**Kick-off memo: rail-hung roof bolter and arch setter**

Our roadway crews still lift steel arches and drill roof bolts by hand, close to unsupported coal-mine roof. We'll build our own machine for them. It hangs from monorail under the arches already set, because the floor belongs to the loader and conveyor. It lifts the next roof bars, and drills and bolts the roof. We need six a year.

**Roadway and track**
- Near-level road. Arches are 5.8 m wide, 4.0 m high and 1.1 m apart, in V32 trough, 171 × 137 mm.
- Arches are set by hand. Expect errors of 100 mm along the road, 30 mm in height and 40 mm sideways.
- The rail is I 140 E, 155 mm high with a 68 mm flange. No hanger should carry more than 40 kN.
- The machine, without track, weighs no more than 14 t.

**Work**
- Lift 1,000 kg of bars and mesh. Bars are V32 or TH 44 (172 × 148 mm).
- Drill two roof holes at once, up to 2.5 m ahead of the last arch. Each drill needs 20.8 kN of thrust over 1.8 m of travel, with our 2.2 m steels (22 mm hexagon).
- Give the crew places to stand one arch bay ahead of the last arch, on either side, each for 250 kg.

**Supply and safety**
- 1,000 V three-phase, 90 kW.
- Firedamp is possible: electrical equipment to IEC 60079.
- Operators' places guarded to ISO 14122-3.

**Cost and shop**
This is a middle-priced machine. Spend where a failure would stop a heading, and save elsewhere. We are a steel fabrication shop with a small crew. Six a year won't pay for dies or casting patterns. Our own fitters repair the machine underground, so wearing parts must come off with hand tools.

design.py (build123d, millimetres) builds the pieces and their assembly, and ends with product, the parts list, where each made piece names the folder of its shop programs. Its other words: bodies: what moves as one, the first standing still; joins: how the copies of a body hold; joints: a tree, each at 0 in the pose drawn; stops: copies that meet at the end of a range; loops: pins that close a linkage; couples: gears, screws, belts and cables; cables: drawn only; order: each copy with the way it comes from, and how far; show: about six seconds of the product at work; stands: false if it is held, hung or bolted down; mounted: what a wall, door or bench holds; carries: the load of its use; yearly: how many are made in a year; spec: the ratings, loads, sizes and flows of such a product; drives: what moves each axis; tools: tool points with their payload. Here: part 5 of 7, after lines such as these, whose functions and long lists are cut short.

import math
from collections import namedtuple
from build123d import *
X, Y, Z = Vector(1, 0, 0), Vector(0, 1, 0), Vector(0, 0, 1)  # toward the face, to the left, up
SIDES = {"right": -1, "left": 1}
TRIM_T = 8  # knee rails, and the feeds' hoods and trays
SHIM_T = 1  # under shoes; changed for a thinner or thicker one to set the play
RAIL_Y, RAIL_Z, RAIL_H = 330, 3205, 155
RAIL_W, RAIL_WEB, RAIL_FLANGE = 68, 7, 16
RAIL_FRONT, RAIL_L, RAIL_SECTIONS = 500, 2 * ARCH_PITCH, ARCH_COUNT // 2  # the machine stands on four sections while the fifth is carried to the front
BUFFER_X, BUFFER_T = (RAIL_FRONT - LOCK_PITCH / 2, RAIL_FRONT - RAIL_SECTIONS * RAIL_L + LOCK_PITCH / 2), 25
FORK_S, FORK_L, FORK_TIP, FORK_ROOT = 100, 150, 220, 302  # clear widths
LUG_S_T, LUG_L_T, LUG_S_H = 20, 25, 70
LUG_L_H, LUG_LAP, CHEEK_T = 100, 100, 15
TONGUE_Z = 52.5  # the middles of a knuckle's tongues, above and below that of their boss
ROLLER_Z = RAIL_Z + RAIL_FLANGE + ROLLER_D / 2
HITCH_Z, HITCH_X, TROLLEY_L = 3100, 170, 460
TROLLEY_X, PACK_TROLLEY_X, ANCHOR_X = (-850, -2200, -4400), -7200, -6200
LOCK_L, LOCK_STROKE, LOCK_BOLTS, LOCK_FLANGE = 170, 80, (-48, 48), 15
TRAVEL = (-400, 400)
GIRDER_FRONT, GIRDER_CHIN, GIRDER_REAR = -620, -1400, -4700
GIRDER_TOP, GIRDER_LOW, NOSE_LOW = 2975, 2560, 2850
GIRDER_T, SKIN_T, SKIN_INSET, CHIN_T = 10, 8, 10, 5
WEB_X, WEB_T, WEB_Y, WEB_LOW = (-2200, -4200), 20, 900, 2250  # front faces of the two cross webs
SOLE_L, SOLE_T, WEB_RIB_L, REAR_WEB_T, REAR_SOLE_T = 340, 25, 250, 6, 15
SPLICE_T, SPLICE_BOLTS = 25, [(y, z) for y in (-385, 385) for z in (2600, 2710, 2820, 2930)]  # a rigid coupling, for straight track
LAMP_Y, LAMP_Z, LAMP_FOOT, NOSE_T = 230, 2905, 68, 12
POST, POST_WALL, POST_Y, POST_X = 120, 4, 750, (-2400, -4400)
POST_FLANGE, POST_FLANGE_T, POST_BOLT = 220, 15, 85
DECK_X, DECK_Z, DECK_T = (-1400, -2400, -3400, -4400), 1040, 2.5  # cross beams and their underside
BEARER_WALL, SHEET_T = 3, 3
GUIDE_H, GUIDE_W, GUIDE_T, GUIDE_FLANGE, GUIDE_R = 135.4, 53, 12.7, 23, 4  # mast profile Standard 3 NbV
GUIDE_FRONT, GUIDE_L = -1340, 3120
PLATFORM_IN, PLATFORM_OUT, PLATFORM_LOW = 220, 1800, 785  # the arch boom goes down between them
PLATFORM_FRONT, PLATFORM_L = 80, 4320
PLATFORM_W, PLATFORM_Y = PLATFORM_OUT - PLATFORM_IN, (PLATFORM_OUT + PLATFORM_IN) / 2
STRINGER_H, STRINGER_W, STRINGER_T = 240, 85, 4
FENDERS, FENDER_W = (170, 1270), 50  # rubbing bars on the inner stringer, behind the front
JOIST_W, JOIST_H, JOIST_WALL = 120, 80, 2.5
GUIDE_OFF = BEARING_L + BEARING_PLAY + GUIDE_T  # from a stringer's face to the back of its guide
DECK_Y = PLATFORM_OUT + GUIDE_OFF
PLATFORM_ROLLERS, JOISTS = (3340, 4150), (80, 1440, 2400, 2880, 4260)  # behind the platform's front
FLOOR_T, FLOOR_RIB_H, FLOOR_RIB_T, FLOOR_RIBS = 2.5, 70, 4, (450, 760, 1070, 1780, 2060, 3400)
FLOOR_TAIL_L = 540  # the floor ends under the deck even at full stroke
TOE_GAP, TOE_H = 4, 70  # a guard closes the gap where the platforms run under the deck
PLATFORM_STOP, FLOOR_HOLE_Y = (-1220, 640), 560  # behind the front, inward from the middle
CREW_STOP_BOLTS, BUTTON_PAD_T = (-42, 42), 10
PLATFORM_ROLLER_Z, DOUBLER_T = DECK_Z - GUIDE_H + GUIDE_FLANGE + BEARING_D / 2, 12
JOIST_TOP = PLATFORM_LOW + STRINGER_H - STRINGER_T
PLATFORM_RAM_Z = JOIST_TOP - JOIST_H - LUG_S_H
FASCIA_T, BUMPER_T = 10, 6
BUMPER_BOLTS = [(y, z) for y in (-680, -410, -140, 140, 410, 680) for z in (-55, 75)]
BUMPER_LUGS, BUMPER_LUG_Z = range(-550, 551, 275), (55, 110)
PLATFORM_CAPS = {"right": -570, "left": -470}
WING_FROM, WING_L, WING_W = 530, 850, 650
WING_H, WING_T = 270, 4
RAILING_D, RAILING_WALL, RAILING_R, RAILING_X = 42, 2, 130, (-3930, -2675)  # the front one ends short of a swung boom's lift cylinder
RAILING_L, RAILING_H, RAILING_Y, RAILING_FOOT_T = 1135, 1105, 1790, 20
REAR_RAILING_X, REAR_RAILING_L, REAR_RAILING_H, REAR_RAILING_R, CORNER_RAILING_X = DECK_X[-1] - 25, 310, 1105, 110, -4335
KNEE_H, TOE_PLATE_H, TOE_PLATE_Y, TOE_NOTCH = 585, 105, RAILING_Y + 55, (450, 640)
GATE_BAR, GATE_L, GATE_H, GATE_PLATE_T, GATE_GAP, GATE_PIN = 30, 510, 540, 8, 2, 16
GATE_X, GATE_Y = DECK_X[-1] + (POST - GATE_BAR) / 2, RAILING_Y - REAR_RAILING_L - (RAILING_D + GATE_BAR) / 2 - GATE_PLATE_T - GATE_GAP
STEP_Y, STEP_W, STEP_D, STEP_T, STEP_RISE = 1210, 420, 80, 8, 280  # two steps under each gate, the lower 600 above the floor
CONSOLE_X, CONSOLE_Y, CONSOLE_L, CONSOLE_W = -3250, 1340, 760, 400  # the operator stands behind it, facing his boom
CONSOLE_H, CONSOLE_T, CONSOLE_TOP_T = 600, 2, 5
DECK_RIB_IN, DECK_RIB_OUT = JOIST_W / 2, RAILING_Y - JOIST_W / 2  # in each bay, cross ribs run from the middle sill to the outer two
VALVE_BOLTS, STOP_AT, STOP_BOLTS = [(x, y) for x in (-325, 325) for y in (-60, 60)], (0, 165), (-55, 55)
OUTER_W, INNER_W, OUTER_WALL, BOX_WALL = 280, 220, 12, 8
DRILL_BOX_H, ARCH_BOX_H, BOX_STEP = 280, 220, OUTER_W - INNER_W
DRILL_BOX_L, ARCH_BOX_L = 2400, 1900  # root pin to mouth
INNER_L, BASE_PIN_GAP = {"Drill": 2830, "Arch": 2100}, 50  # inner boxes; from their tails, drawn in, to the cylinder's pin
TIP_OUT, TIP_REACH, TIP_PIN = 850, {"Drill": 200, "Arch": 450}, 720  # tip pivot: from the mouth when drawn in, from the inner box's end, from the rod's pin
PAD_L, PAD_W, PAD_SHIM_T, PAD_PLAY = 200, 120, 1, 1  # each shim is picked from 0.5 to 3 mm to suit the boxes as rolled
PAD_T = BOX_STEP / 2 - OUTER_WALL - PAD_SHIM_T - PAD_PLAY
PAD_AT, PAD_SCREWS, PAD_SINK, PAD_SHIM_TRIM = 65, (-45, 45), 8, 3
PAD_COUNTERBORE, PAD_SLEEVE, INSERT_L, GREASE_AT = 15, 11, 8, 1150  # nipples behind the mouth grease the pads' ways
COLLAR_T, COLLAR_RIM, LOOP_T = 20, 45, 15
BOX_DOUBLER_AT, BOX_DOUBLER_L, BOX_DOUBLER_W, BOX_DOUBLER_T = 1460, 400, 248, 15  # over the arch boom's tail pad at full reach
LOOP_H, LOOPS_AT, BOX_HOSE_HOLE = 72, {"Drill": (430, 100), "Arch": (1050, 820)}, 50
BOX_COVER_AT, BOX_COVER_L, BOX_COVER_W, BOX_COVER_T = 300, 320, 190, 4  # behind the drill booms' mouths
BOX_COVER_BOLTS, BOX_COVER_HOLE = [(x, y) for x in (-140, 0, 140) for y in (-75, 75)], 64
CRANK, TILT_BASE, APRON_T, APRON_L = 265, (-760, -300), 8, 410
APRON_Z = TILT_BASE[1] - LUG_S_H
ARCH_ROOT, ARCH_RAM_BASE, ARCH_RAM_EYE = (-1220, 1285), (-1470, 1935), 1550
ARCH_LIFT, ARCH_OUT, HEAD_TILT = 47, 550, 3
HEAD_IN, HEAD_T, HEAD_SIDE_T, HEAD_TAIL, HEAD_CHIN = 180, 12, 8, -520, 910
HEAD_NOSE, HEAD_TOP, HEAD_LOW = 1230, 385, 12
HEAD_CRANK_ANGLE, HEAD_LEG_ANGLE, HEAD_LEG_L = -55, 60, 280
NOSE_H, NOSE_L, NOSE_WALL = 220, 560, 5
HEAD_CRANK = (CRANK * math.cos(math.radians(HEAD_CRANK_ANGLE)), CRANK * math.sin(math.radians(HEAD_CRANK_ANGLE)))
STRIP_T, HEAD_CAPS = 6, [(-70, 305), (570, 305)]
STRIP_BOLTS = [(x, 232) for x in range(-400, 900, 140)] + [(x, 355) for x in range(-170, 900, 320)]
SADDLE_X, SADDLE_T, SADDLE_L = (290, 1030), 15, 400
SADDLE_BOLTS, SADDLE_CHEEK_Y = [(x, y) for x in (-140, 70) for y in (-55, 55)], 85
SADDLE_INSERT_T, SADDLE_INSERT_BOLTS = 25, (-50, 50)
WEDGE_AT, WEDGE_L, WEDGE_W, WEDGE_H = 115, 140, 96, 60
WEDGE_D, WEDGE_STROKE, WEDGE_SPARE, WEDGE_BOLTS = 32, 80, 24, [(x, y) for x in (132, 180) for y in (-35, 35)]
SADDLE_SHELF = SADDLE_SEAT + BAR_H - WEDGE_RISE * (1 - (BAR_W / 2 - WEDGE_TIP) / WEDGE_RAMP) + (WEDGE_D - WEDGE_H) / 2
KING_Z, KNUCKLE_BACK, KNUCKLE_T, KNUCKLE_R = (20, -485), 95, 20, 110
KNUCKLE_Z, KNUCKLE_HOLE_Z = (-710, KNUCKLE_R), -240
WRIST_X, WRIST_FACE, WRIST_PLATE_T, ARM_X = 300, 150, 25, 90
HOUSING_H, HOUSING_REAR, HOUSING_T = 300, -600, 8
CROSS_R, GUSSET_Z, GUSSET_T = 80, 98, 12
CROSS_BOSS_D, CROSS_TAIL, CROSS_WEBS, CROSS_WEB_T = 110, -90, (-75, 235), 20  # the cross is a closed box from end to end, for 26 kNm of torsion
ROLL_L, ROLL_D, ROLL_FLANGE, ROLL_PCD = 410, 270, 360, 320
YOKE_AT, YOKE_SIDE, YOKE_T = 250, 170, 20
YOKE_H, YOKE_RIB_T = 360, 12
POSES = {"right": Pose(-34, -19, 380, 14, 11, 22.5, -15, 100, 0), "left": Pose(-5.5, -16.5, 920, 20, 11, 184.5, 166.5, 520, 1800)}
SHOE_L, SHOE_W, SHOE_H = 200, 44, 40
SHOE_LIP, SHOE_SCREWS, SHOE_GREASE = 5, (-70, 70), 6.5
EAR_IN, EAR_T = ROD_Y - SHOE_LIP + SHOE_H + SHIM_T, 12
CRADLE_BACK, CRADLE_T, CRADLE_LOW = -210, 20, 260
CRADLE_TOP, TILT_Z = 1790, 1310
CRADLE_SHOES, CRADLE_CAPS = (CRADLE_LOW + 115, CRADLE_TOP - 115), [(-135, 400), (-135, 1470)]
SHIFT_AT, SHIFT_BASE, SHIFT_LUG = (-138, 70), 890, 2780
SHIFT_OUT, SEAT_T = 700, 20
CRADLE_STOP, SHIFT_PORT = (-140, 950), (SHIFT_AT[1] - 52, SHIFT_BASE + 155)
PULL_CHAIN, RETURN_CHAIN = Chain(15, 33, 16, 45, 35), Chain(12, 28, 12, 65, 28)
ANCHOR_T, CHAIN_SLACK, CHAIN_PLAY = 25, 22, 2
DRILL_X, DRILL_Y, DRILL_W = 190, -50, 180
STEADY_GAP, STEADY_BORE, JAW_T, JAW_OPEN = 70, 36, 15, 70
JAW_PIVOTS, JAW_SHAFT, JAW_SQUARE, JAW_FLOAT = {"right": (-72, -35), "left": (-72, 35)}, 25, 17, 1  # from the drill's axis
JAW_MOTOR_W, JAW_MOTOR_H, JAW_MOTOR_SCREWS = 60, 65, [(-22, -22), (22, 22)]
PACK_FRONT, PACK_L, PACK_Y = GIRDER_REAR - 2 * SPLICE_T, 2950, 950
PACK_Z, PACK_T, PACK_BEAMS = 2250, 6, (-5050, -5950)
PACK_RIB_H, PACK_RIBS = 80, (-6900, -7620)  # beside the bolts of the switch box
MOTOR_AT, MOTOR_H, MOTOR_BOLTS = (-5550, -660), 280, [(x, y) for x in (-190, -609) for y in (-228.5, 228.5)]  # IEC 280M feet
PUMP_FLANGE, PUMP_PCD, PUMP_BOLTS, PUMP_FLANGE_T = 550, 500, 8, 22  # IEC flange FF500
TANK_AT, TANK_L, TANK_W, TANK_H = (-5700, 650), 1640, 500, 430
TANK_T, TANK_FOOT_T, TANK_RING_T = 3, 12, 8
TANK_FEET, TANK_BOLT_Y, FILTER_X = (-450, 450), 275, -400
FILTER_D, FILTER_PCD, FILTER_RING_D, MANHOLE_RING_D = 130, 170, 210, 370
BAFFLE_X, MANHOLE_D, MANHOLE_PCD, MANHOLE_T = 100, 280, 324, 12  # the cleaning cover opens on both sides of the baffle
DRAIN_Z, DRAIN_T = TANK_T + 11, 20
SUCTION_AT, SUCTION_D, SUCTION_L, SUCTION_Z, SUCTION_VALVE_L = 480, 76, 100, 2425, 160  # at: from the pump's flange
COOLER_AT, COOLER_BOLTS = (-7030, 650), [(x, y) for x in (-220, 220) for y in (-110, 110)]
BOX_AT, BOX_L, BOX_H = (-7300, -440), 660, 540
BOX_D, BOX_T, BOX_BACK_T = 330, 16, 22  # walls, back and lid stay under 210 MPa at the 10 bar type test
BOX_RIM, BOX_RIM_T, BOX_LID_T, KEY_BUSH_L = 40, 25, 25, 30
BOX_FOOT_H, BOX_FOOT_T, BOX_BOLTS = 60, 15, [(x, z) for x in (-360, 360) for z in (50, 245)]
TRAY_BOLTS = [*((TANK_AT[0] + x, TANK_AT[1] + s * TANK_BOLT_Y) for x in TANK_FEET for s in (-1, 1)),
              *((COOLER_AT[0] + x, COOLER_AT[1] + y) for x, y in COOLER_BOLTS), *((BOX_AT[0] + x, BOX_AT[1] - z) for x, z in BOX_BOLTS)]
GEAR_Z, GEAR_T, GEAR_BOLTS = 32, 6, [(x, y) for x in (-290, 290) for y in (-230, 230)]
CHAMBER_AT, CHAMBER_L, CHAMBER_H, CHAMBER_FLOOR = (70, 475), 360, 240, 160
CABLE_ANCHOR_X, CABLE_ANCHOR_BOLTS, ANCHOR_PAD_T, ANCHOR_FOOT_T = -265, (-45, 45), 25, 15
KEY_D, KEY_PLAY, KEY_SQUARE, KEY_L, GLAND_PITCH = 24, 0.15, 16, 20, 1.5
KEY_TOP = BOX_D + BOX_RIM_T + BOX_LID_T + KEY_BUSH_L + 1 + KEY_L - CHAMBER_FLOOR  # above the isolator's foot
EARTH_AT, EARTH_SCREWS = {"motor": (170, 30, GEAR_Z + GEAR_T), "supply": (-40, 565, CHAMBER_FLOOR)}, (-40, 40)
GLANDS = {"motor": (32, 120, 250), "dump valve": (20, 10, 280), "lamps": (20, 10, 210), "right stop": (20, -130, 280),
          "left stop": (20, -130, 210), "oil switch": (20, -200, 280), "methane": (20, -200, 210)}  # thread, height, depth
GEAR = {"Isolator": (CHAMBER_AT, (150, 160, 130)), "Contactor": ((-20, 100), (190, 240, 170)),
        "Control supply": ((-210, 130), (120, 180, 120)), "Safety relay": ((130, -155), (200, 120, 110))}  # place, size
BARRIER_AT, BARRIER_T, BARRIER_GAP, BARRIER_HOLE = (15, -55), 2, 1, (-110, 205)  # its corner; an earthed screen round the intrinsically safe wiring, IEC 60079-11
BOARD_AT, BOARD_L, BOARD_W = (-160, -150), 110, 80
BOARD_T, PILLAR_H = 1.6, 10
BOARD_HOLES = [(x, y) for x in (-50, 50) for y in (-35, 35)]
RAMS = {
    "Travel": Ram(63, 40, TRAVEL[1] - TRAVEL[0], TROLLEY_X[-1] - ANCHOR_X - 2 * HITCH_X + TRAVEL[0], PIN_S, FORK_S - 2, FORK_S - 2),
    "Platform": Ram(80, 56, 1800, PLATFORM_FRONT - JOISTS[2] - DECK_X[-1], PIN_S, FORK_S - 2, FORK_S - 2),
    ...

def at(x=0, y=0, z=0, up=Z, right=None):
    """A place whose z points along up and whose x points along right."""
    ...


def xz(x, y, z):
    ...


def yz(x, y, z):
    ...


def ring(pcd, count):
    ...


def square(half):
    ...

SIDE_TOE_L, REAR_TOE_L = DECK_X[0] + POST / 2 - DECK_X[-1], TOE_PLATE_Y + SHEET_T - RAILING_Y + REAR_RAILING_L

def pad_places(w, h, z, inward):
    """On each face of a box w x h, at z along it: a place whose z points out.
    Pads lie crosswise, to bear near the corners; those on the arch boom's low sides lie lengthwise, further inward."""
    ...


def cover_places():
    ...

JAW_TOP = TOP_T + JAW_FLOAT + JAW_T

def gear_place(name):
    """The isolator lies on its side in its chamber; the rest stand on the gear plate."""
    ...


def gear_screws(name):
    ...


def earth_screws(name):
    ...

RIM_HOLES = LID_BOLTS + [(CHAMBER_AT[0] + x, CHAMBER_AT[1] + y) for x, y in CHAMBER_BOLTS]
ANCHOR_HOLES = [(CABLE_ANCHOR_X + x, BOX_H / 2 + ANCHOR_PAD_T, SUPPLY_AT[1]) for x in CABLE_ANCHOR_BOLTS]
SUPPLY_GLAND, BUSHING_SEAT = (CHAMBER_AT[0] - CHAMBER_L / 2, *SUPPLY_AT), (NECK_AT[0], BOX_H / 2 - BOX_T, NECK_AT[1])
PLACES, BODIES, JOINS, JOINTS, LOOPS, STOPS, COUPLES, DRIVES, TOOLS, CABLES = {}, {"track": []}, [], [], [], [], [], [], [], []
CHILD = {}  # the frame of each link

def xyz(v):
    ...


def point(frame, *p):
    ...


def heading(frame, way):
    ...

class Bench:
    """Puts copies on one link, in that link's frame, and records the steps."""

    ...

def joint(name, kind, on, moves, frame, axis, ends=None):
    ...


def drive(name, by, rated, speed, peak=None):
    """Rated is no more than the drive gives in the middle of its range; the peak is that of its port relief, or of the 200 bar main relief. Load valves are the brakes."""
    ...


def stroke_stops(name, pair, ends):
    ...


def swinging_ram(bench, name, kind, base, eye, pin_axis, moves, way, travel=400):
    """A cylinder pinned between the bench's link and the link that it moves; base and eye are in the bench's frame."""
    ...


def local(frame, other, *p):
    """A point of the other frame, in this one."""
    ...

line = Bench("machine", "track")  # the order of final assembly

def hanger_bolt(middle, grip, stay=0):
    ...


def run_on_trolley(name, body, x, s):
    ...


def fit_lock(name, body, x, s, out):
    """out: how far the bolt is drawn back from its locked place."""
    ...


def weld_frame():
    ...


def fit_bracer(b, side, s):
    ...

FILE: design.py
def guard_corner(b, side, s, beam, plate, post):
    """Railings round a rear corner of the deck, the steps, and the gate that opens inward above them."""
    top, out, name = DECK_Z + POST, (RAILING_D + TRIM_T) / 2, f"{side} gate"
    railing = b.put("Rear railing", at(CORNER_RAILING_X, s * RAILING_Y, top + DECK_T), weld=plate)
    b.put("Rear knee rail", xz(CORNER_RAILING_X + REAR_RAILING_L / 2, s * (RAILING_Y + out), top + KNEE_H), Y * s, weld=railing)
    railing = b.put("Rear railing", at(REAR_RAILING_X, s * RAILING_Y, top, Z, -Y * s), weld=beam)
    b.put("Rear knee rail", yz(REAR_RAILING_X - out, s * (RAILING_Y - REAR_RAILING_L / 2), top + KNEE_H), -X, weld=railing)
    b.put("Rear toe plate", yz(DECK_X[-1] - SHEET_T / 2, s * (TOE_PLATE_Y + SHEET_T - REAR_TOE_L / 2), top), Z, weld=beam, travel=120)
    hoop = b.put("Step hoop", yz(DECK_X[-1] - POST / 2 - STEP_D, s * STEP_Y, top - 2 * STEP_RISE - STEP_T), -X, weld=beam)
    b.put("Step", at(DECK_X[-1] - (POST + STEP_D) / 2, s * STEP_Y, top - STEP_RISE - STEP_T / 2), -X, weld=hoop)
    hinge = at(GATE_X, s * GATE_Y, top + REAR_RAILING_H - GATE_H / 2, Z * s, -Y * s)
    pair = b.unit("Gate hinge", hinge, "Gate leaf", hinge, name, X, 200)
    JOINS.append([pair[0], railing, "weld"])
    joint(name, "hinge", "frame", name, hinge, Z, (0, 90))
    JOINTS[-1]["holds_by"] = "hand"
    stroke_stops(name, [pair[1], post], [0])
    stroke_stops(name, pair, [90])


def weld_deck():
    b, top = Bench("deck", "frame"), DECK_Z + POST
    beams, plates = [b.put("Deck beam", at(DECK_X[0], -DECK_Y, DECK_Z + POST / 2, Y))], []
    b.cap_ends(beams[0], DECK_X[0], DECK_Y, DECK_Z + POST / 2)
    for bay, (k, way) in enumerate(((1, 1), (1, -1), (3, 1))):
        sills = [b.put("Deck sill", at(DECK_X[bay] - POST / 2, s * RAILING_Y, top - JOIST_H / 2, -X), Z, weld=beams[bay]) for s in (-1, 1, 0)]
        plates.append(b.put("Deck plate", at(DECK_X[k], 0, top + DECK_T / 2, Z, X * way), Z, weld=[beams[bay], *sills]))
        beams.append(b.put("Deck beam" if DECK_X[bay + 1] in POST_X else "Deck bearer", at(DECK_X[bay + 1], -DECK_Y, DECK_Z + POST / 2, Y), -Z,
                           weld=[plates[bay], *sills]))
        b.cap_ends(beams[-1], DECK_X[bay + 1], DECK_Y, DECK_Z + POST / 2)
        x, z = (DECK_X[bay] + DECK_X[bay + 1]) / 2, top - FLOOR_RIB_H / 2
        for s, sill in zip(SIDES.values(), sills):
            b.put("Deck cross rib", yz(x, s * (DECK_RIB_IN + DECK_RIB_OUT) / 2, z), -Z, weld=[sills[-1], sill, plates[bay]])
    for s in SIDES.values():
        for dy in (-1, 1):
            b.put("Deck lug", at(DECK_X[-1], s * PLATFORM_Y + dy * (FORK_S + LUG_S_T) / 2, PLATFORM_RAM_Z, Y, X), -Z, weld=beams[-1])
        b.put("Toe guard", yz(DECK_X[0] + (POST + SHEET_T) / 2, s * PLATFORM_Y, JOIST_TOP + FLOOR_T + TOE_GAP + TOE_H / 2), weld=beams[0])
    posts = []
    for side, s in SIDES.items():
        for x in POST_X:
            posts.append(b.put("Post", at(x, s * POST_Y, top), weld=beams[DECK_X.index(x)]))
            b.put("Post flange", at(x, s * POST_Y, WEB_LOW - POST_FLANGE_T / 2), weld=posts[-1])
        for x, k in zip(RAILING_X, (2, 1)):
            feet = [b.put("Railing foot", at(x + dx, s * RAILING_Y, top + DECK_T + RAILING_FOOT_T / 2), weld=plate)
                    for dx, plate in ((0, plates[k]), (RAILING_L, plates[k - 1]))]
            railing = b.put("Railing", at(x, s * RAILING_Y, top + DECK_T), weld=feet)
            b.put("Knee rail", xz(x + RAILING_L / 2, s * (RAILING_Y + (RAILING_D + TRIM_T) / 2), top + KNEE_H), Y * s, weld=railing)
        b.put("Side toe plate", xz(DECK_X[-1] + SIDE_TOE_L / 2, s * (TOE_PLATE_Y + SHEET_T / 2), top + DECK_T), Y * s, weld=plates)
        guard_corner(b, side, s, beams[-1], plates[-1], posts[-1])
        console = at(CONSOLE_X, s * CONSOLE_Y, top + DECK_T, Z, Y)  # its y points to the operator
        body = b.put("Console body", console * Pos(0, -CONSOLE_W / 2, 0), weld=plates[1])
        b.put("Console top", console * Pos(0, 0, CONSOLE_H + CONSOLE_TOP_T / 2), weld=body)
    b.put("Middle toe plate", yz(DECK_X[-1] - SHEET_T / 2, 0, top), -X, weld=[beams[-1], *posts[1::2]])
    b.put("Middle rail", xz(DECK_X[-1], 0, top + KNEE_H), -X, weld=posts[1::2])
    for s in SIDES.values():  # the guides are lined up and welded on last, when the deck has stopped drawing
        outer, _ = [b.put("Guide channel", at(GUIDE_FRONT, s * y, DECK_Z - GUIDE_H / 2, -X, Z * s * way), -Z, weld=beams)
                    for y, way in ((DECK_Y, -1), (PLATFORM_IN - GUIDE_OFF, 1))]
        b.put("Skirt", xz(0, s * (DECK_Y + DECK_T / 2), 0), Y * s, weld=outer)
    for side, s in SIDES.items():
        desk = CHILD[f"{side} desk"] = at(CONSOLE_X, s * CONSOLE_Y, top + DECK_T + CONSOLE_H + CONSOLE_TOP_T, Z, Y)
        b.put("Valve bank", desk)
        b.many("Bolt M12x35", [desk * Pos(x, y, 15) for x, y in VALVE_BOLTS])
        b.many("Nut M12", [desk * at(x, y, -CONSOLE_TOP_T, -Z) for x, y in VALVE_BOLTS], 80, -X * 500)
        b.put("Stop button", desk * Pos(*STOP_AT))
        b.many("Screw M6x20", [desk * Pos(STOP_AT[0] + x, STOP_AT[1], 8) for x in STOP_BOLTS])
    return b


def fit_platform(side, s):
    name, out = f"{side} platform", POSES[side].platform
    frame = Pos(PLATFORM_FRONT + out, s * PLATFORM_Y, 0)
    b, middle = Bench(name, name, frame), PLATFORM_LOW + STRINGER_H / 2
    first = b.put("Stringer", at(0, -PLATFORM_W / 2, middle, -X, Z))
    joists = [b.put("Joist", at(-x, STRINGER_T - PLATFORM_W / 2, JOIST_TOP - JOIST_H / 2, Y, X), weld=first) for x in JOISTS]
    ribs = {x: b.put("Floor rib", yz(-x, 0, JOIST_TOP - FLOOR_RIB_H / 2), Y, weld=first) for x in FLOOR_RIBS}
    second = b.put("Mirrored stringer", at(0, PLATFORM_W / 2, middle, -X, -Z), Y, weld=[*joists, *ribs.values()])
    floors = []
    panels = [("Platform floor", PLATFORM_L / 3, pair) for pair in ((0, 1), (1, 3))] + [("Floor tail", FLOOR_TAIL_L, (3,))]
    for k, (piece, length, pair) in enumerate(panels):
        under = [joists[n] for n in pair] + [rib for x, rib in ribs.items() if x // (PLATFORM_L / 3) == k]
        floors.append(b.put(piece, at(-k * PLATFORM_L / 3 - length / 2, 0, JOIST_TOP + FLOOR_T / 2), weld=[first, second, *under]))
    button = at(PLATFORM_STOP[0], -s * PLATFORM_STOP[1], JOIST_TOP + FLOOR_T + BUTTON_PAD_T)
    b.put("Button pad", button * Pos(0, 0, -BUTTON_PAD_T / 2), weld=floors[0])
    for dy in (-1, 1):
        b.put("Small lug", at(-JOISTS[2], dy * (FORK_S + LUG_S_T) / 2, PLATFORM_RAM_Z, Y, X), -Z, weld=joists[2])
    for dy, stringer in ((-1, first), (1, second)):
        for x in PLATFORM_ROLLERS:
            b.put("Roller doubler", xz(-x, dy * (PLATFORM_W / 2 - STRINGER_T - DOUBLER_T / 2), PLATFORM_ROLLER_Z), -Y * dy, weld=stringer, travel=100,
                  then=-Z * 500)
    b.put("Fascia", yz(FASCIA_T / 2, 0, middle), weld=[first, second])
    stringer, edge = (first if s < 0 else second), s * PLATFORM_W / 2
    wing = lambda x: at(-WING_FROM - x, edge, PLATFORM_LOW, X * s, Y * s)
    ends = [b.put("Wing end", wing(x), Y * s, weld=stringer) for x in (WING_T / 2, WING_L - WING_T / 2)]
    b.put("Wing rib", wing(-WING_T / 2), X, weld=ends[0])
    flank = b.put("Wing side", xz(-WING_FROM - WING_L / 2, edge + s * (WING_W + WING_T / 2), PLATFORM_LOW + WING_H / 2), Y * s, weld=ends)
    b.put("Wing floor", at(-WING_FROM - WING_L / 2, edge + s * WING_W / 2, PLATFORM_LOW + STRINGER_H - SHEET_T), weld=[*ends, flank, stringer])
    for x in FENDERS:
        b.put("Fender", at(-x, -edge - s * FASCIA_T / 2, middle - 15, -Y * s), weld=second if s < 0 else first, travel=60)
    bumper = b.aside(f"{side} bumper", Pos(FASCIA_T, 0, middle))
    plate = bumper.put("Bumper", yz(BUMPER_T / 2, 0, 0))
    for y in BUMPER_LUGS:
        bumper.put("Bumper lug", xz(BUMPER_T, y, 0), X, weld=plate, travel=60)
    b.fit(bumper, X)
    b.many("Bolt M12x20", [yz(FASCIA_T + BUMPER_T, y, middle + z) for y, z in BUMPER_BOLTS])
    b.red_cap(yz(FASCIA_T + BUMPER_T, PLATFORM_CAPS[side], middle))
    b.crew_stop(button)
    b.liner(floors[0], at(PLATFORM_STOP[0], -s * FLOOR_HOLE_Y, JOIST_TOP + FLOOR_T), "Hose grommet")
    for dy in (-1, 1):
        for x in PLATFORM_ROLLERS:
            b.roller(at(-x, dy * PLATFORM_W / 2, PLATFORM_ROLLER_Z, Y * dy), STRINGER_T + DOUBLER_T, -Z * 500, "Platform bearing")
    line.fit(b, X, 3100 - out)
    base, eye = at(DECK_X[-1], s * PLATFORM_Y, PLATFORM_RAM_Z, X, -Z), frame * at(-JOISTS[2], 0, PLATFORM_RAM_Z, X, -Z)
    pair = line.on("frame").unit("Platform barrel", base, "Platform rod", eye, name, -Z, 300)
    line.on("frame").pin("Eye pin", base * Rot(90, 0, 0), "Deck lug")
    line.on(name).pin("Eye pin", eye * Rot(90, 0, 0), "Small lug")
    ends = (-out, RAMS["Platform"].stroke - out)
    joint(name, "slide", "frame", name, frame * Pos(-PLATFORM_ROLLERS[0], 0, PLATFORM_ROLLER_Z), X, ends)
    stroke_stops(name, pair, ends)
    drive(name, pair, 20000, 150, 22600)

def build_switch_box(pack):
    b, floor = pack.aside("switch box", xz(BOX_AT[0], BOX_AT[1], PACK_Z + BOX_FOOT_H + BOX_H / 2)), GEAR_Z + GEAR_T
    CHILD["switch box"] = b.frame
    b.put("Switch box shell", at())
    chassis = b.aside("gear plate")
    barrier = chassis.put("Barrier", at(*BARRIER_AT, floor), weld=chassis.put("Gear plate", at(z=GEAR_Z + GEAR_T / 2)))
    chassis.liner(barrier, at(BARRIER_AT[0], *BARRIER_HOLE, -X), "Hose grommet")
    b.fit(chassis, Z, 450)
    b.many("Screw M8x16", [at(x, y, floor) for x, y in GEAR_BOLTS], 450)
    for name in GEAR:
        b.put(name, gear_place(name), travel=500)
        b.many("Screw M6x16", [at(*spot + Z * 8) for spot in gear_screws(name)], 450)
    for name, place in EARTH_AT.items():
        b.put("Earth bar", at(*place), travel=450)
        b.many("Screw M6x16", [at(*spot + Z * 8) for spot in earth_screws(name)], 450)
    spots = [(BOARD_AT[0] + x, BOARD_AT[1] + y) for x, y in BOARD_HOLES]
    b.many("Board pillar", [at(x, y, floor + PILLAR_H / 2) for x, y in spots], 450)
    b.put("Stop board", at(*BOARD_AT, floor + PILLAR_H), travel=450)
    b.many("Screw M3x20", [at(x, y, floor + PILLAR_H + BOARD_T) for x, y in spots], 450)
    for piece, size in (("Power gland", 32), ("Control gland", 20)):
        b.many(piece, [at(BOX_L / 2, high, deep, X) for d, high, deep in GLANDS.values() if d == size])
    b.put("Line bushing", at(*BUSHING_SEAT, -Y), travel=30, then=Z * 200)
    b.put("Power gland", at(*SUPPLY_GLAND, -X))
    b.put("Cable anchor", at(CABLE_ANCHOR_X, *ANCHOR_HOLES[0][1:], Y))
    b.many("Bolt M12x35", [at(x, y + ANCHOR_FOOT_T, z, Y) for x, y, z in ANCHOR_HOLES], 200)
    b.put("Switch box lid", at(z=BOX_D + BOX_RIM_T))
    b.put("Chamber lid", at(*CHAMBER_AT, BOX_D + BOX_RIM_T))
    b.many("Bolt M12x45", [at(x, y, BOX_D + BOX_RIM_T + BOX_LID_T) for x, y in RIM_HOLES])
    key = gear_place("Isolator") * Pos(0, 0, KEY_TOP)
    b.put("Isolator handle", key * Pos(0, 0, -KEY_L))
    b.many("Screw M8x16", [key * Pos(0, 0, 6)])
    return b


def build_tank(pack):
    b = pack.aside("tank", Pos(*TANK_AT, PACK_Z + TANK_FOOT_T))
    shell = b.put("Tank shell", at(-TANK_L / 2, 0, 0, X, Y))
    ends = [b.put("Tank end", yz(s * (TANK_L + TANK_T) / 2, 0, TANK_H / 2), X * s, weld=shell) for s in (-1, 1)]
    for x in TANK_FEET:
        b.put("Tank foot", at(x, 0, -TANK_FOOT_T / 2), -Z, weld=shell)
    b.put("Tank baffle", yz(BAFFLE_X, 0, 0), Z, weld=shell, travel=TANK_H)
    outlet = xz(MOTOR_AT[0] + SUCTION_AT - TANK_AT[0], -TANK_W / 2, SUCTION_Z - PACK_Z - TANK_FOOT_T)
    b.put("Suction valve", outlet * Pos(0, 0, SUCTION_L / 2), weld=b.put("Suction pipe", outlet, weld=shell))
    drains = [at(s * (TANK_L / 2 + TANK_T + DRAIN_T), 0, DRAIN_Z, X * s) for s in (-1, 1)]
    for drain, end in zip(drains, ends):
        b.put("Drain boss", drain * Pos(0, 0, -DRAIN_T / 2), weld=end)
    lid = b.put("Tank lid", at(z=TANK_H + TANK_T / 2), weld=[shell, *ends])
    for piece, x in (("Filter ring", FILTER_X), ("Cover ring", BAFFLE_X)):
        b.put(piece, at(x, 0, TANK_H + TANK_RING_T / 2), weld=lid)
    top = TANK_H + TANK_RING_T
    b.put("Filter", at(FILTER_X, 0, top), travel=450)
    b.many("Bolt M10x25", [at(FILTER_X + x, y, top + 15) for x, y in ring(FILTER_PCD, 4)])
    b.put("Cleaning cover", at(BAFFLE_X, 0, top))
    b.many("Bolt M10x20", [at(BAFFLE_X + x, y, top + MANHOLE_T) for x, y in ring(MANHOLE_PCD, 4)])
    for drain in drains:
        b.put("Drain plug", drain, travel=40)
    return b


def build_pump_set(pack):
    b, flange = pack.aside("pump set", Pos(*MOTOR_AT, PACK_Z)), yz(0, 0, MOTOR_H)
    b.put("Motor", at())
    for x, y in MOTOR_BOLTS:
        b.many("Bolt M20x65", [at(x, y, 30)], 70, Y * y)
    b.put("Pump", flange)
    b.many("Bolt M16x65", [flange * Pos(x, y, PUMP_FLANGE_T) for x, y in ring(PUMP_PCD, PUMP_BOLTS)], 600)
    for x, y in ring(PUMP_PCD, PUMP_BOLTS):
        b.many("Nut M16", [flange * at(x, y, -PUMP_FLANGE_T, -Z)], 25, Vector(0, x, y))
    return b


def build_pack():
    b = Bench("power pack", "frame")
    tray = b.put("Pack tray", at(z=PACK_Z - PACK_T / 2))
    for x in PACK_BEAMS:
        z = PACK_Z - PACK_T - POST / 2
        b.cap_ends(b.put("Pack beam", at(x, -PACK_Y, z, Y), -Z, weld=tray), x, PACK_Y, z)
    for x in PACK_RIBS:
        b.put("Pack rib", yz(x, 0, PACK_Z - PACK_T), -Z, weld=tray)
    sides = [b.put("Pack side", xz(0, s * RAIL_Y, 0), Z, weld=tray) for s in SIDES.values()]
    b.put("Pack top", at(z=GIRDER_TOP - SKIN_INSET - PACK_T / 2), weld=sides)
    b.put("Splice plate", yz(PACK_FRONT + SPLICE_T / 2, 0, 0), weld=sides)
    for s, side in zip(SIDES.values(), sides):
        b.put("Ear boss", xz(PACK_TROLLEY_X, s * RAIL_Y, HITCH_Z), Y * s, weld=side)
    b.fit(build_switch_box(b), -Y, 700)
    for s in (-1, 1):
        b.many("Bolt M12x35", [at(BOX_AT[0] + x, BOX_AT[1] - z, PACK_Z + BOX_FOOT_T) for x, z in BOX_BOLTS if s * x > 0], 50, X * s * 80)
    b.fit(build_pump_set(b), Z, 900)
    b.many("Nut M20", [at(MOTOR_AT[0] + x, MOTOR_AT[1] + y, PACK_Z - PACK_T, -Z) for x, y in MOTOR_BOLTS])
    b.fit(build_tank(b), Y, 900)
    b.many("Bolt M12x35", [at(TANK_AT[0] + x, TANK_AT[1] + s * TANK_BOLT_Y, PACK_Z + TANK_FOOT_T) for x in TANK_FEET for s in (-1, 1)])
    b.put("Cooler", at(*COOLER_AT, PACK_Z), travel=900)
    b.many("Bolt M12x35", [at(COOLER_AT[0] + x, COOLER_AT[1] + y, PACK_Z + 12) for x, y in COOLER_BOLTS])
    b.many("Nut M12", [at(x, y, PACK_Z - PACK_T, -Z) for x, y in TRAY_BOLTS])
    return b


def hang_machine():
    hitches = [(x, s) for x in (PACK_TROLLEY_X, *TROLLEY_X) for s in SIDES.values()]
    for x in sorted((PACK_TROLLEY_X, ANCHOR_X, *TROLLEY_X)):
        for side, s in SIDES.items():
            line.fit(run_on_trolley(f"{side} trolley {-x}", "track" if x == ANCHOR_X else "frame", x, s), X, RAIL_FRONT + TROLLEY_L - x)
    for s in SIDES.values():
        for x in BUFFER_X:
            for dy in (-1, 1):
                line.put("Buffer", xz(x, s * RAIL_Y + dy * (RAIL_WEB + BUFFER_T) / 2, RAIL_Z + RAIL_H / 2), Y * dy)
            hanger_bolt(at(x, s * RAIL_Y, ROLLER_Z, Y * s), RAIL_WEB + 2 * BUFFER_T)
    frame, body = weld_frame(), line.on("frame")
    for s in SIDES.values():
        base, eye = [at(x, s * RAIL_Y, HITCH_Z, -X, -Z) for x in (TROLLEY_X[-1] - HITCH_X, ANCHOR_X + HITCH_X)]
        rams = body.unit("Travel barrel", base, "Travel rod", eye, "track", -Z)
        body.pin("Trolley pin", base * Rot(-90 * s, 0, 0), "Trolley cheek")
        line.pin("Trolley pin", eye * Rot(-90 * s, 0, 0), "Trolley cheek")
    for side, s in SIDES.items():
        fit_bracer(frame, side, s)
    for piece, y in (("Lamp", -LAMP_Y), ("Methane monitor", 0), ("Lamp", LAMP_Y)):
        frame.put(piece, yz(GIRDER_FRONT + NOSE_T, y, LAMP_Z))
        frame.many("Bolt M12x25", [yz(GIRDER_FRONT + NOSE_T + 10, y - LAMP_FOOT, LAMP_Z)], 150)
    line.fit(frame, -Z, 1000)
    for x, s in hitches[2:]:
        body.pin("Trolley pin", at(x, s * RAIL_Y, HITCH_Z, -Y * s), "Trolley cheek")
    for side, s in SIDES.items():
        fit_lock(f"{side} anchor lock", "track", ANCHOR_X, s, 0)
        fit_lock(f"{side} holding lock", "frame", TROLLEY_X[-1], s, LOCK_STROKE)
    JOINTS.insert(0, {"name": "travel", "type": "slide", "on": "track", "moves": "frame", "at": [TROLLEY_X[1], 0, ROLLER_Z], "axis": [1, 0, 0],
                      "range": list(TRAVEL)})
    stroke_stops("travel", rams, TRAVEL)
    drive("travel", rams[::-1], 60000, 80)
    line.fit(build_pack(), -Z, 1000)
    for x, s in hitches[:2]:
        body.pin("Trolley pin", at(x, s * RAIL_Y, HITCH_Z, -Y * s), "Trolley cheek")
    body.many("Bolt M20x75", [yz(GIRDER_REAR, y, z) for y, z in SPLICE_BOLTS])
    body.many("Nut M20", [at(PACK_FRONT, y, z, -X) for y, z in SPLICE_BOLTS])
    line.fit(weld_deck(), -Z, 300)
    front, rear = [[(x + dx, s * POST_Y + dy) for s in SIDES.values() for dx, dy in square(POST_BOLT)] for x in POST_X]
    for bolt, spots in (("Bolt M20x45", front), ("Bolt M20x55", rear)):
        body.many(bolt, [at(x, y, WEB_LOW - POST_FLANGE_T, -Z) for x, y in spots])
    for s in SIDES.values():
        body.many("Nut M20", [at(x, y, WEB_LOW + REAR_SOLE_T) for x, y in rear if s * y > 0], 50, Y * s * 500)
    for side, s in SIDES.items():
        fit_platform(side, s)


def build_telescope(name, kind, root, h, length, out, lug_x, lug_side):
    """Outer and inner box along the root frame's x. Gives the bench with both, and the frame of the tip pivot."""
    outer_body, inner_body, reach = f"{name} boom", f"{name} slide", length + TIP_OUT + out
    along = lambda x: at(x, 0, 0, X, Y)
    b = Bench(f"{name} telescope", outer_body, root)
    box = b.put(f"{kind} outer box", along(0))
    pivot = at(up=Y, right=-X)
    boss = b.put("Root boss", pivot, weld=box, travel=320)
    b.put(f"{kind} collar", along(length - COLLAR_T), weld=box)
    for dy in (-1, 1):
        b.put("Large lug", at(lug_x, dy * (OUTER_W + LUG_L_T) / 2, lug_side * (h / 2 + LUG_L_H), -Y * lug_side, X), Y * dy, weld=box)
    for x in LOOPS_AT[kind]:
        b.put("Hose loop", yz(length - x, 0, h / 2 + LOOP_H), Z, weld=box)
    if kind == "Arch":
        b.put("Box doubler", at(BOX_DOUBLER_AT, 0, (h + BOX_DOUBLER_T) / 2), weld=box)
    else:
        for face in cover_places():
            b.put("Box cover", along(0) * face * Pos(0, 0, BOX_COVER_T / 2))
            b.many("Bolt M10x16", [along(0) * face * Pos(x, y, BOX_COVER_T) for x, y in BOX_COVER_BOLTS])
    b.bushes(boss, pivot, FORK_ROOT)
    for face in pad_places(OUTER_W, h, length - GREASE_AT, 0):
        b.put("Grease nipple", along(0) * face, travel=30)

    tip = root * Pos(reach, 0, 0)
    inner, tail = Bench(f"{name} inner box", inner_body, tip), -TIP_REACH[kind] - INNER_L[kind]
    box = inner.put(f"{kind} inner box", along(tail))
    inner.put(f"{kind} box cap", along(-TIP_REACH[kind] - BOX_WALL / 2), weld=box)
    cheek, rod_pin, lug = ("Wrist cheek", "Telescope rod pin", "Drill inner box") if kind == "Drill" else ("Tip cheek", "Cheek pin", "Tip cheek")
    cheeks = [inner.put(cheek, xz(0, dy * (FORK_TIP + CHEEK_T) / 2, 0), Y * dy, weld=box) for dy in (-1, 1)]
    inner.put("Apron", at(TILT_BASE[0] - 65 + APRON_L / 2, 0, APRON_Z - APRON_T / 2), -Z, weld=cheeks)
    for face in pad_places(INNER_W, h - BOX_STEP, PAD_AT, 1):
        seat = along(tail) * face * Pos(0, 0, PAD_SHIM_T)
        inner.put("Pad shim", seat * Pos(0, 0, -PAD_SHIM_T / 2))
        inner.put("Tail pad", seat)
        inner.many("Pad sleeve", [seat * Pos(x, 0, (PAD_T - PAD_SINK) / 2) for x in PAD_SCREWS])
        inner.many("Pad screw", [seat * Pos(x, 0, PAD_T - PAD_SINK) for x in PAD_SCREWS])
    ram = RAMS[f"{kind} telescope"]
    base = -TIP_PIN - ram.closed - out
    pair = inner.on(outer_body).unit(f"{kind} telescope barrel", at(base, 0, 0, X, Z * lug_side), f"{kind} telescope rod", at(-TIP_PIN, 0, 0, X, -Z),
                                     inner_body, -X, INNER_L[kind])
    inner.pin(rod_pin, xz(-TIP_PIN, 0, 0), lug)
    b.fit(inner, X, length)
    b.pin("Telescope base pin", at(reach + base, 0, 0, -Y, -X), f"{kind} outer box")
    for k, face in enumerate(pad_places(OUTER_W, h, length - PAD_AT, -1)):
        pad = b.aside(f"{name} mouth pad {k}", along(0) * face * Pos(0, 0, -OUTER_WALL - PAD_SHIM_T))
        pad.put("Mouth pad", at(z=-PAD_T))
        pad.many("Pad insert", [at(x, 0, -INSERT_L / 2) for x in PAD_SCREWS])
        pad.put("Pad shim", at(z=PAD_SHIM_T / 2))
        b.fit(pad, X, PAD_L + 40)
        b.many("Bolt M8x25", [along(0) * face * Pos(x, 0, 0) for x in PAD_SCREWS])
    ends, CHILD[f"{name} tip"] = (-out, ram.stroke - out), tip
    joint(f"{name} telescope", "slide", outer_body, inner_body, root * Pos(length - PAD_AT, 0, 0), X, ends)
    stroke_stops(f"{name} telescope", pair, ends)
    drive(f"{name} telescope", pair, 50000, 150, 55000)
    return b, tip


def crank_ram(bench, name, kind, cheek, eye, moves):
    """The cylinder between the cheeks of a boom's tip."""
    base = Vector(TILT_BASE[0], 0, TILT_BASE[1])
    pair = swinging_ram(bench, name, kind, base, eye, -Y, moves, eye - base, 900)
    bench.pin("Cheek pin", at(*base, -Y), cheek)
    return pair


def weld_head(frame):
    b, side_y = Bench("head", "head", frame), (HEAD_IN + HEAD_SIDE_T) / 2
    crank = Pos(HEAD_CRANK[0], 0, HEAD_CRANK[1]) * Rot(0, -HEAD_LEG_ANGLE, 0)
    leg = b.put("Head leg", crank * Pos(HEAD_LEG_L / 2 - 10, 0, -LUG_S_H - HEAD_T / 2))
    for dy in (-1, 1):
        b.put("Small lug", crank * xz(0, dy * (FORK_S + LUG_S_T) / 2, 0), heading(crank, Z), weld=leg)
    sides = [b.put("Head side", xz(0, dy * side_y, 0), Y * dy, weld=leg) for dy in (-1, 1)]
    pivot = at(up=Y, right=-Z)
    boss = b.put("Tip boss", pivot, weld=sides)
    b.put("Head floor", at(z=HEAD_LOW + HEAD_SIDE_T / 2), X, weld=sides, travel=600)
    nose = b.put("Head nose", at(HEAD_NOSE - NOSE_L, 0, HEAD_TOP - NOSE_H / 2, X, Y), weld=sides)
    b.put("Head top", at(z=HEAD_TOP + HEAD_T / 2), weld=[*sides, nose])
    b.put("Nose cap", yz(HEAD_NOSE + HEAD_T / 2, 0, HEAD_TOP - NOSE_H / 2 - 8), weld=nose)
    b.bushes(boss, pivot, FORK_TIP)
    for dy in (-1, 1):  # replaceable rubbing strips
        face = HEAD_IN / 2 + HEAD_SIDE_T + STRIP_T
        b.put("Head strip", xz(0, dy * (face - STRIP_T / 2), 0), Y * dy)
        b.many("Bolt M10x16", [at(x, dy * face, z, Y * dy) for x, z in STRIP_BOLTS])
    for x, z in HEAD_CAPS:
        b.red_cap(xz(x, -face, z))
    for end, x in zip(("rear", "front"), SADDLE_X):
        saddle, name = b.aside(f"{end} saddle", Pos(x, 0, HEAD_TOP + HEAD_T)), f"{end} arch clamp"
        base = saddle.put("Saddle base", at(z=SADDLE_T / 2))
        cheeks = [saddle.put("Saddle cheek", xz(0, dy * SADDLE_CHEEK_Y, SADDLE_T), Z, weld=base) for dy in (-1, 1)]
        shelf = SADDLE_T + SADDLE_SHELF
        saddle.put("Saddle shelf", at(z=shelf - SEAT_T / 2), weld=cheeks)
        b.fit(saddle, Z)
        top, axis = b.on("head", saddle.frame), at(z=shelf + WEDGE_H / 2)
        top.many("Bolt M12x25", [at(dx, y, SADDLE_T) for dx, y in SADDLE_BOLTS], 200)
        top.put("Saddle insert", at(z=SADDLE_T + SADDLE_INSERT_T / 2))
        top.many("Bolt M12x35", [at(dx, 0, SADDLE_T + SADDLE_INSERT_T) for dx in SADDLE_INSERT_BOLTS], 200)
        pair = top.unit("Wedge barrel", at(z=shelf), "Wedge bolt", axis, name, Z, 100)
        top.many("Bolt M12x80", [at(dx, y, shelf + WEDGE_H) for dx, y in WEDGE_BOLTS], 100)
        ends = (-WEDGE_SPARE, WEDGE_STROKE - WEDGE_SPARE)
        joint(name, "slide", "head", name, saddle.frame * axis * Pos(WEDGE_AT, 0, 0), X, ends)
        stroke_stops(name, pair, ends)
        drive(name, pair, 8000, 50)
    return b


def fit_arch_boom():
    root = Pos(ARCH_ROOT[0], 0, ARCH_ROOT[1]) * Rot(0, -ARCH_LIFT, 0)
    joint("arch lift", "hinge", "frame", "arch boom", root, -Y, (-20 - ARCH_LIFT, 55 - ARCH_LIFT))
    boom, tip = build_telescope("arch", "Arch", root, ARCH_BOX_H, ARCH_BOX_L, ARCH_OUT, ARCH_RAM_EYE, 1)
    head = tip * Rot(0, ARCH_LIFT - HEAD_TILT, 0)
    joint("head tilt", "hinge", "arch slide", "head", head, -Y, (-35, 55))
    slide, eye = boom.on("arch slide", tip), local(tip, head, HEAD_CRANK[0], 0, HEAD_CRANK[1])
    drive("head tilt", crank_ram(slide, "head tilt", "Crank", "Tip cheek", eye, "head"), 12000, 5)
    slide.fit(weld_head(head), X, 700)
    slide.pin("Tip pin", xz(0, 0, 0), "Tip cheek")
    boom.on("head", head).pin("Eye pin", xz(HEAD_CRANK[0], 0, HEAD_CRANK[1]), "Small lug", "Red eye cap")
    frame, base, eye = line.on("frame"), Vector(ARCH_RAM_BASE[0], 0, ARCH_RAM_BASE[1]), point(root, ARCH_RAM_EYE, 0, ARCH_BOX_H / 2 + LUG_L_H)
    drive("arch lift", swinging_ram(frame, "arch lift", "Arch lift", base, eye, Y, "arch boom", X, 1200), 100000, 5, 128000)
    frame.pin("Root pin", at(*base, -Y), "Keel")
    line.fit(boom, X, 600)
    frame.pin("Root pin", root * xz(0, 0, 0), "Keel")
    line.on("arch boom").pin("Boom pin", at(*eye, -Y), "Large lug")
    TOOLS.append({"on": "Head top-1", "at": xyz(point(head, sum(SADDLE_X) / 2, 0, HEAD_TOP + HEAD_T)), "payload_kg": 1000})


def weld_knuckle(side, s, frame):
    b = Bench(f"{side} knuckle", f"{side} knuckle", frame)
    back = b.put("Knuckle back", yz(KNUCKLE_BACK + KNUCKLE_T / 2, 0, 0))
    sides = {dy: b.put("Knuckle side", xz(0, dy * (FORK_ROOT + LUG_L_T) / 2, 0), Y * dy, weld=back) for dy in (-1, 1)}
    bosses = []
    for z, piece, seams in zip(KING_Z, ("Swing lever", "Knuckle tongue"), ([back, sides[s]], [back])):
        tongues = [b.put(piece, at(z=z + dz * TONGUE_Z, up=Z * s), -X, weld=seams) for dz in (-1, 1)]
        bosses.append(b.put("King boss", at(z=z, right=-Y * s), Z if z > 0 else -Z, weld=tongues))
    for z, boss in zip(KING_Z, bosses):
        b.bushes(boss, at(z=z, right=-Y * s), FORK_L)
    b.liner(back, at(KNUCKLE_BACK, 0, KNUCKLE_HOLE_Z, -X))
    return b


def weld_cross(side, frame):
    b, wall = Bench(f"{side} cross", f"{side} cross", frame), TILT_BASE[1] - LUG_S_H
    pivot = at(up=Y, right=Z)
    pitch = b.put("Cross boss", pivot)
    sides = [b.put("Cross side", xz(0, dy * (FORK_S + LUG_S_T) / 2, 0), Y * dy, weld=pitch) for dy in (-1, 1)]
    webs = [b.put("Cross diaphragm", yz(x, 0, 0), Z, weld=sides) for x in CROSS_WEBS]
    tongues = [b.put(piece, at(z=dz * (CROSS_R + KNUCKLE_T / 2)), Z * dz, weld=sides + webs) for piece, dz in (("Cross tongue", -1), ("Cross top", 1))]
    swing = b.put("Tip boss", at(WRIST_X), weld=tongues)
    arm = b.put("Housing arm", yz(ARM_X + KNUCKLE_T / 2, 0, 0), -Y, weld=sides[0])
    outer = b.put("Housing side", xz(0, wall - HOUSING_T / 2, 0), -Y, weld=arm)
    for dz in (-1, 1):
        b.put("Housing gusset", at(z=dz * GUSSET_Z), Z * dz, weld=[arm, tongues[dz > 0]])
        b.put("Housing lid", at(z=dz * (FORK_TIP + CHEEK_T) / 2), Z * dz, weld=[outer, arm])
    b.bushes(pitch, pivot, FORK_TIP, CROSS_BOSS_D)
    b.bushes(swing, at(WRIST_X), FORK_TIP)
    return b


def weld_wrist(side, frame):
    b = Bench(f"{side} wrist", f"{side} wrist", frame)
    face = b.put("Wrist face", yz(WRIST_FACE - WRIST_PLATE_T / 2, 0, 0))
    for piece, z in (("Wrist lever", (FORK_S + LUG_S_T) / 2), ("Wrist fork", (FORK_TIP + CHEEK_T) / 2)):
        for dz in (-1, 1):
            b.put(piece, at(z=dz * z), -X, weld=face)
    return b


def weld_yoke(side, frame):
    b, front = Bench(f"{side} yoke", f"{side} yoke", frame), ROLL_L - YOKE_AT
    face = b.put("Yoke face", yz(front + WRIST_PLATE_T / 2, 0, 0))
    flank = b.put("Yoke side", xz(0, YOKE_SIDE + YOKE_T / 2, 0), Y, weld=face)
    for dz in (-1, 1):
        b.put("Yoke rib", at(z=dz * (YOKE_H - YOKE_RIB_T) / 2), Z * dz, weld=[face, flank])
    return b


def weld_cradle(side, frame):
    b = Bench(f"{side} cradle", f"{side} cradle", frame)
    back = b.put("Cradle back", yz(CRADLE_BACK + CRADLE_T / 2, 0, 0))
    sides = [b.put("Cradle side", xz(0, dy * (EAR_IN + EAR_T / 2), 0), Y * dy, weld=back) for dy in (-1, 1)]
    for piece, z in (("Cradle seat", SHIFT_BASE - SEAT_T / 2), ("Cradle end", CRADLE_LOW + 45), ("Cradle end", CRADLE_TOP - 100)):
        b.put(piece, at(z=z), X, weld=[back, *sides])
    for x, z in CRADLE_CAPS:
        b.red_cap(xz(x, -EAR_IN - EAR_T, z))
    b.crew_stop(at(CRADLE_STOP[0], EAR_IN + EAR_T, CRADLE_STOP[1], Y, Z))
    return b


def fit_shoes(b, x, z, way, travel=SHOE_L + 20):
    for dy in (-1, 1):
        b.put("Shoe", at(x, dy * (EAR_IN - SHIM_T), z, -Y * dy, Z), way, travel=travel, then=Y * dy * 600)
        b.put("Shoe shim", at(x, dy * (EAR_IN - SHIM_T / 2), z, -Y * dy, Z), way, travel=travel, then=Y * dy * 600)
        b.many("Bolt M12x30", [at(x, dy * (EAR_IN + EAR_T), z + dz, Y * dy) for dz in SHOE_SCREWS])
        b.put("Grease nipple", at(x, dy * (EAR_IN + EAR_T), z, Y * dy), travel=30)


def fit_pulley(b, name, kind, size, middle, way, then=None):
    """A pulley with its bush."""
    wheel = Bench(f"{name} wheel", name, b.frame)
    rim = wheel.put(f"{kind} pulley", middle * Pos(0, 0, -size.w / 2))
    wheel.put(f"{kind} bush", middle, press=rim)
    b.fit(wheel, way, 125, then)
    joint(name, "hinge", b.body, name, b.frame * middle, Z)


def fit_steady(b, steady, z):
    """Two jaws on the plate whose underside is at z, each on the square of its actuator."""
    b = b.on(b.body, b.frame * Pos(DRILL_X, DRILL_Y, z))
    for side, s in SIDES.items():
        name, pivot = f"{steady} {side} jaw", at(*JAW_PIVOTS[side])
        pair = b.unit("Jaw housing", pivot, "Jaw shaft", pivot, name, -Z, 70, X * 200)
        b.many("Screw M8x80", [pivot * at(x, y, -JAW_MOTOR_H, -Z) for x, y in JAW_MOTOR_SCREWS], 90, X * 200)
        b.on(name).put("Steady jaw", at(z=JAW_TOP - JAW_T / 2, up=Z * s), Z, travel=60)
        b.on(name).many("Nut M16", [pivot * Pos(0, 0, JAW_TOP)])
        joint(name, "hinge", b.body, name, b.frame * pivot, Z * s, (0, JAW_OPEN))
        drive(name, pair, 100, 90)


def fit_chain_bolt(b, middle, out):
    """Through an anchor, between two nuts that set the return chain's tension; the chain leaves along the place's z."""
    face = middle * Pos(0, 0, ANCHOR_T / 2)
    bolt = b.aside(f"chain bolt {len(PLACES.get('Chain bolt', ())) + 1}", face)
    bolt.put("Chain bolt", at(z=CHAIN_SLACK))
    bolt.put("Nut M12", at(), -Z, travel=RETURN_CHAIN.stud)
    b.fit(bolt, heading(middle, Z), RETURN_CHAIN.stud, out * 200)
    b.many("Nut M12", [face * at(z=-ANCHOR_T, up=-Z)], RETURN_CHAIN.stud - CHAIN_SLACK - ANCHOR_T + 7, out * 200)
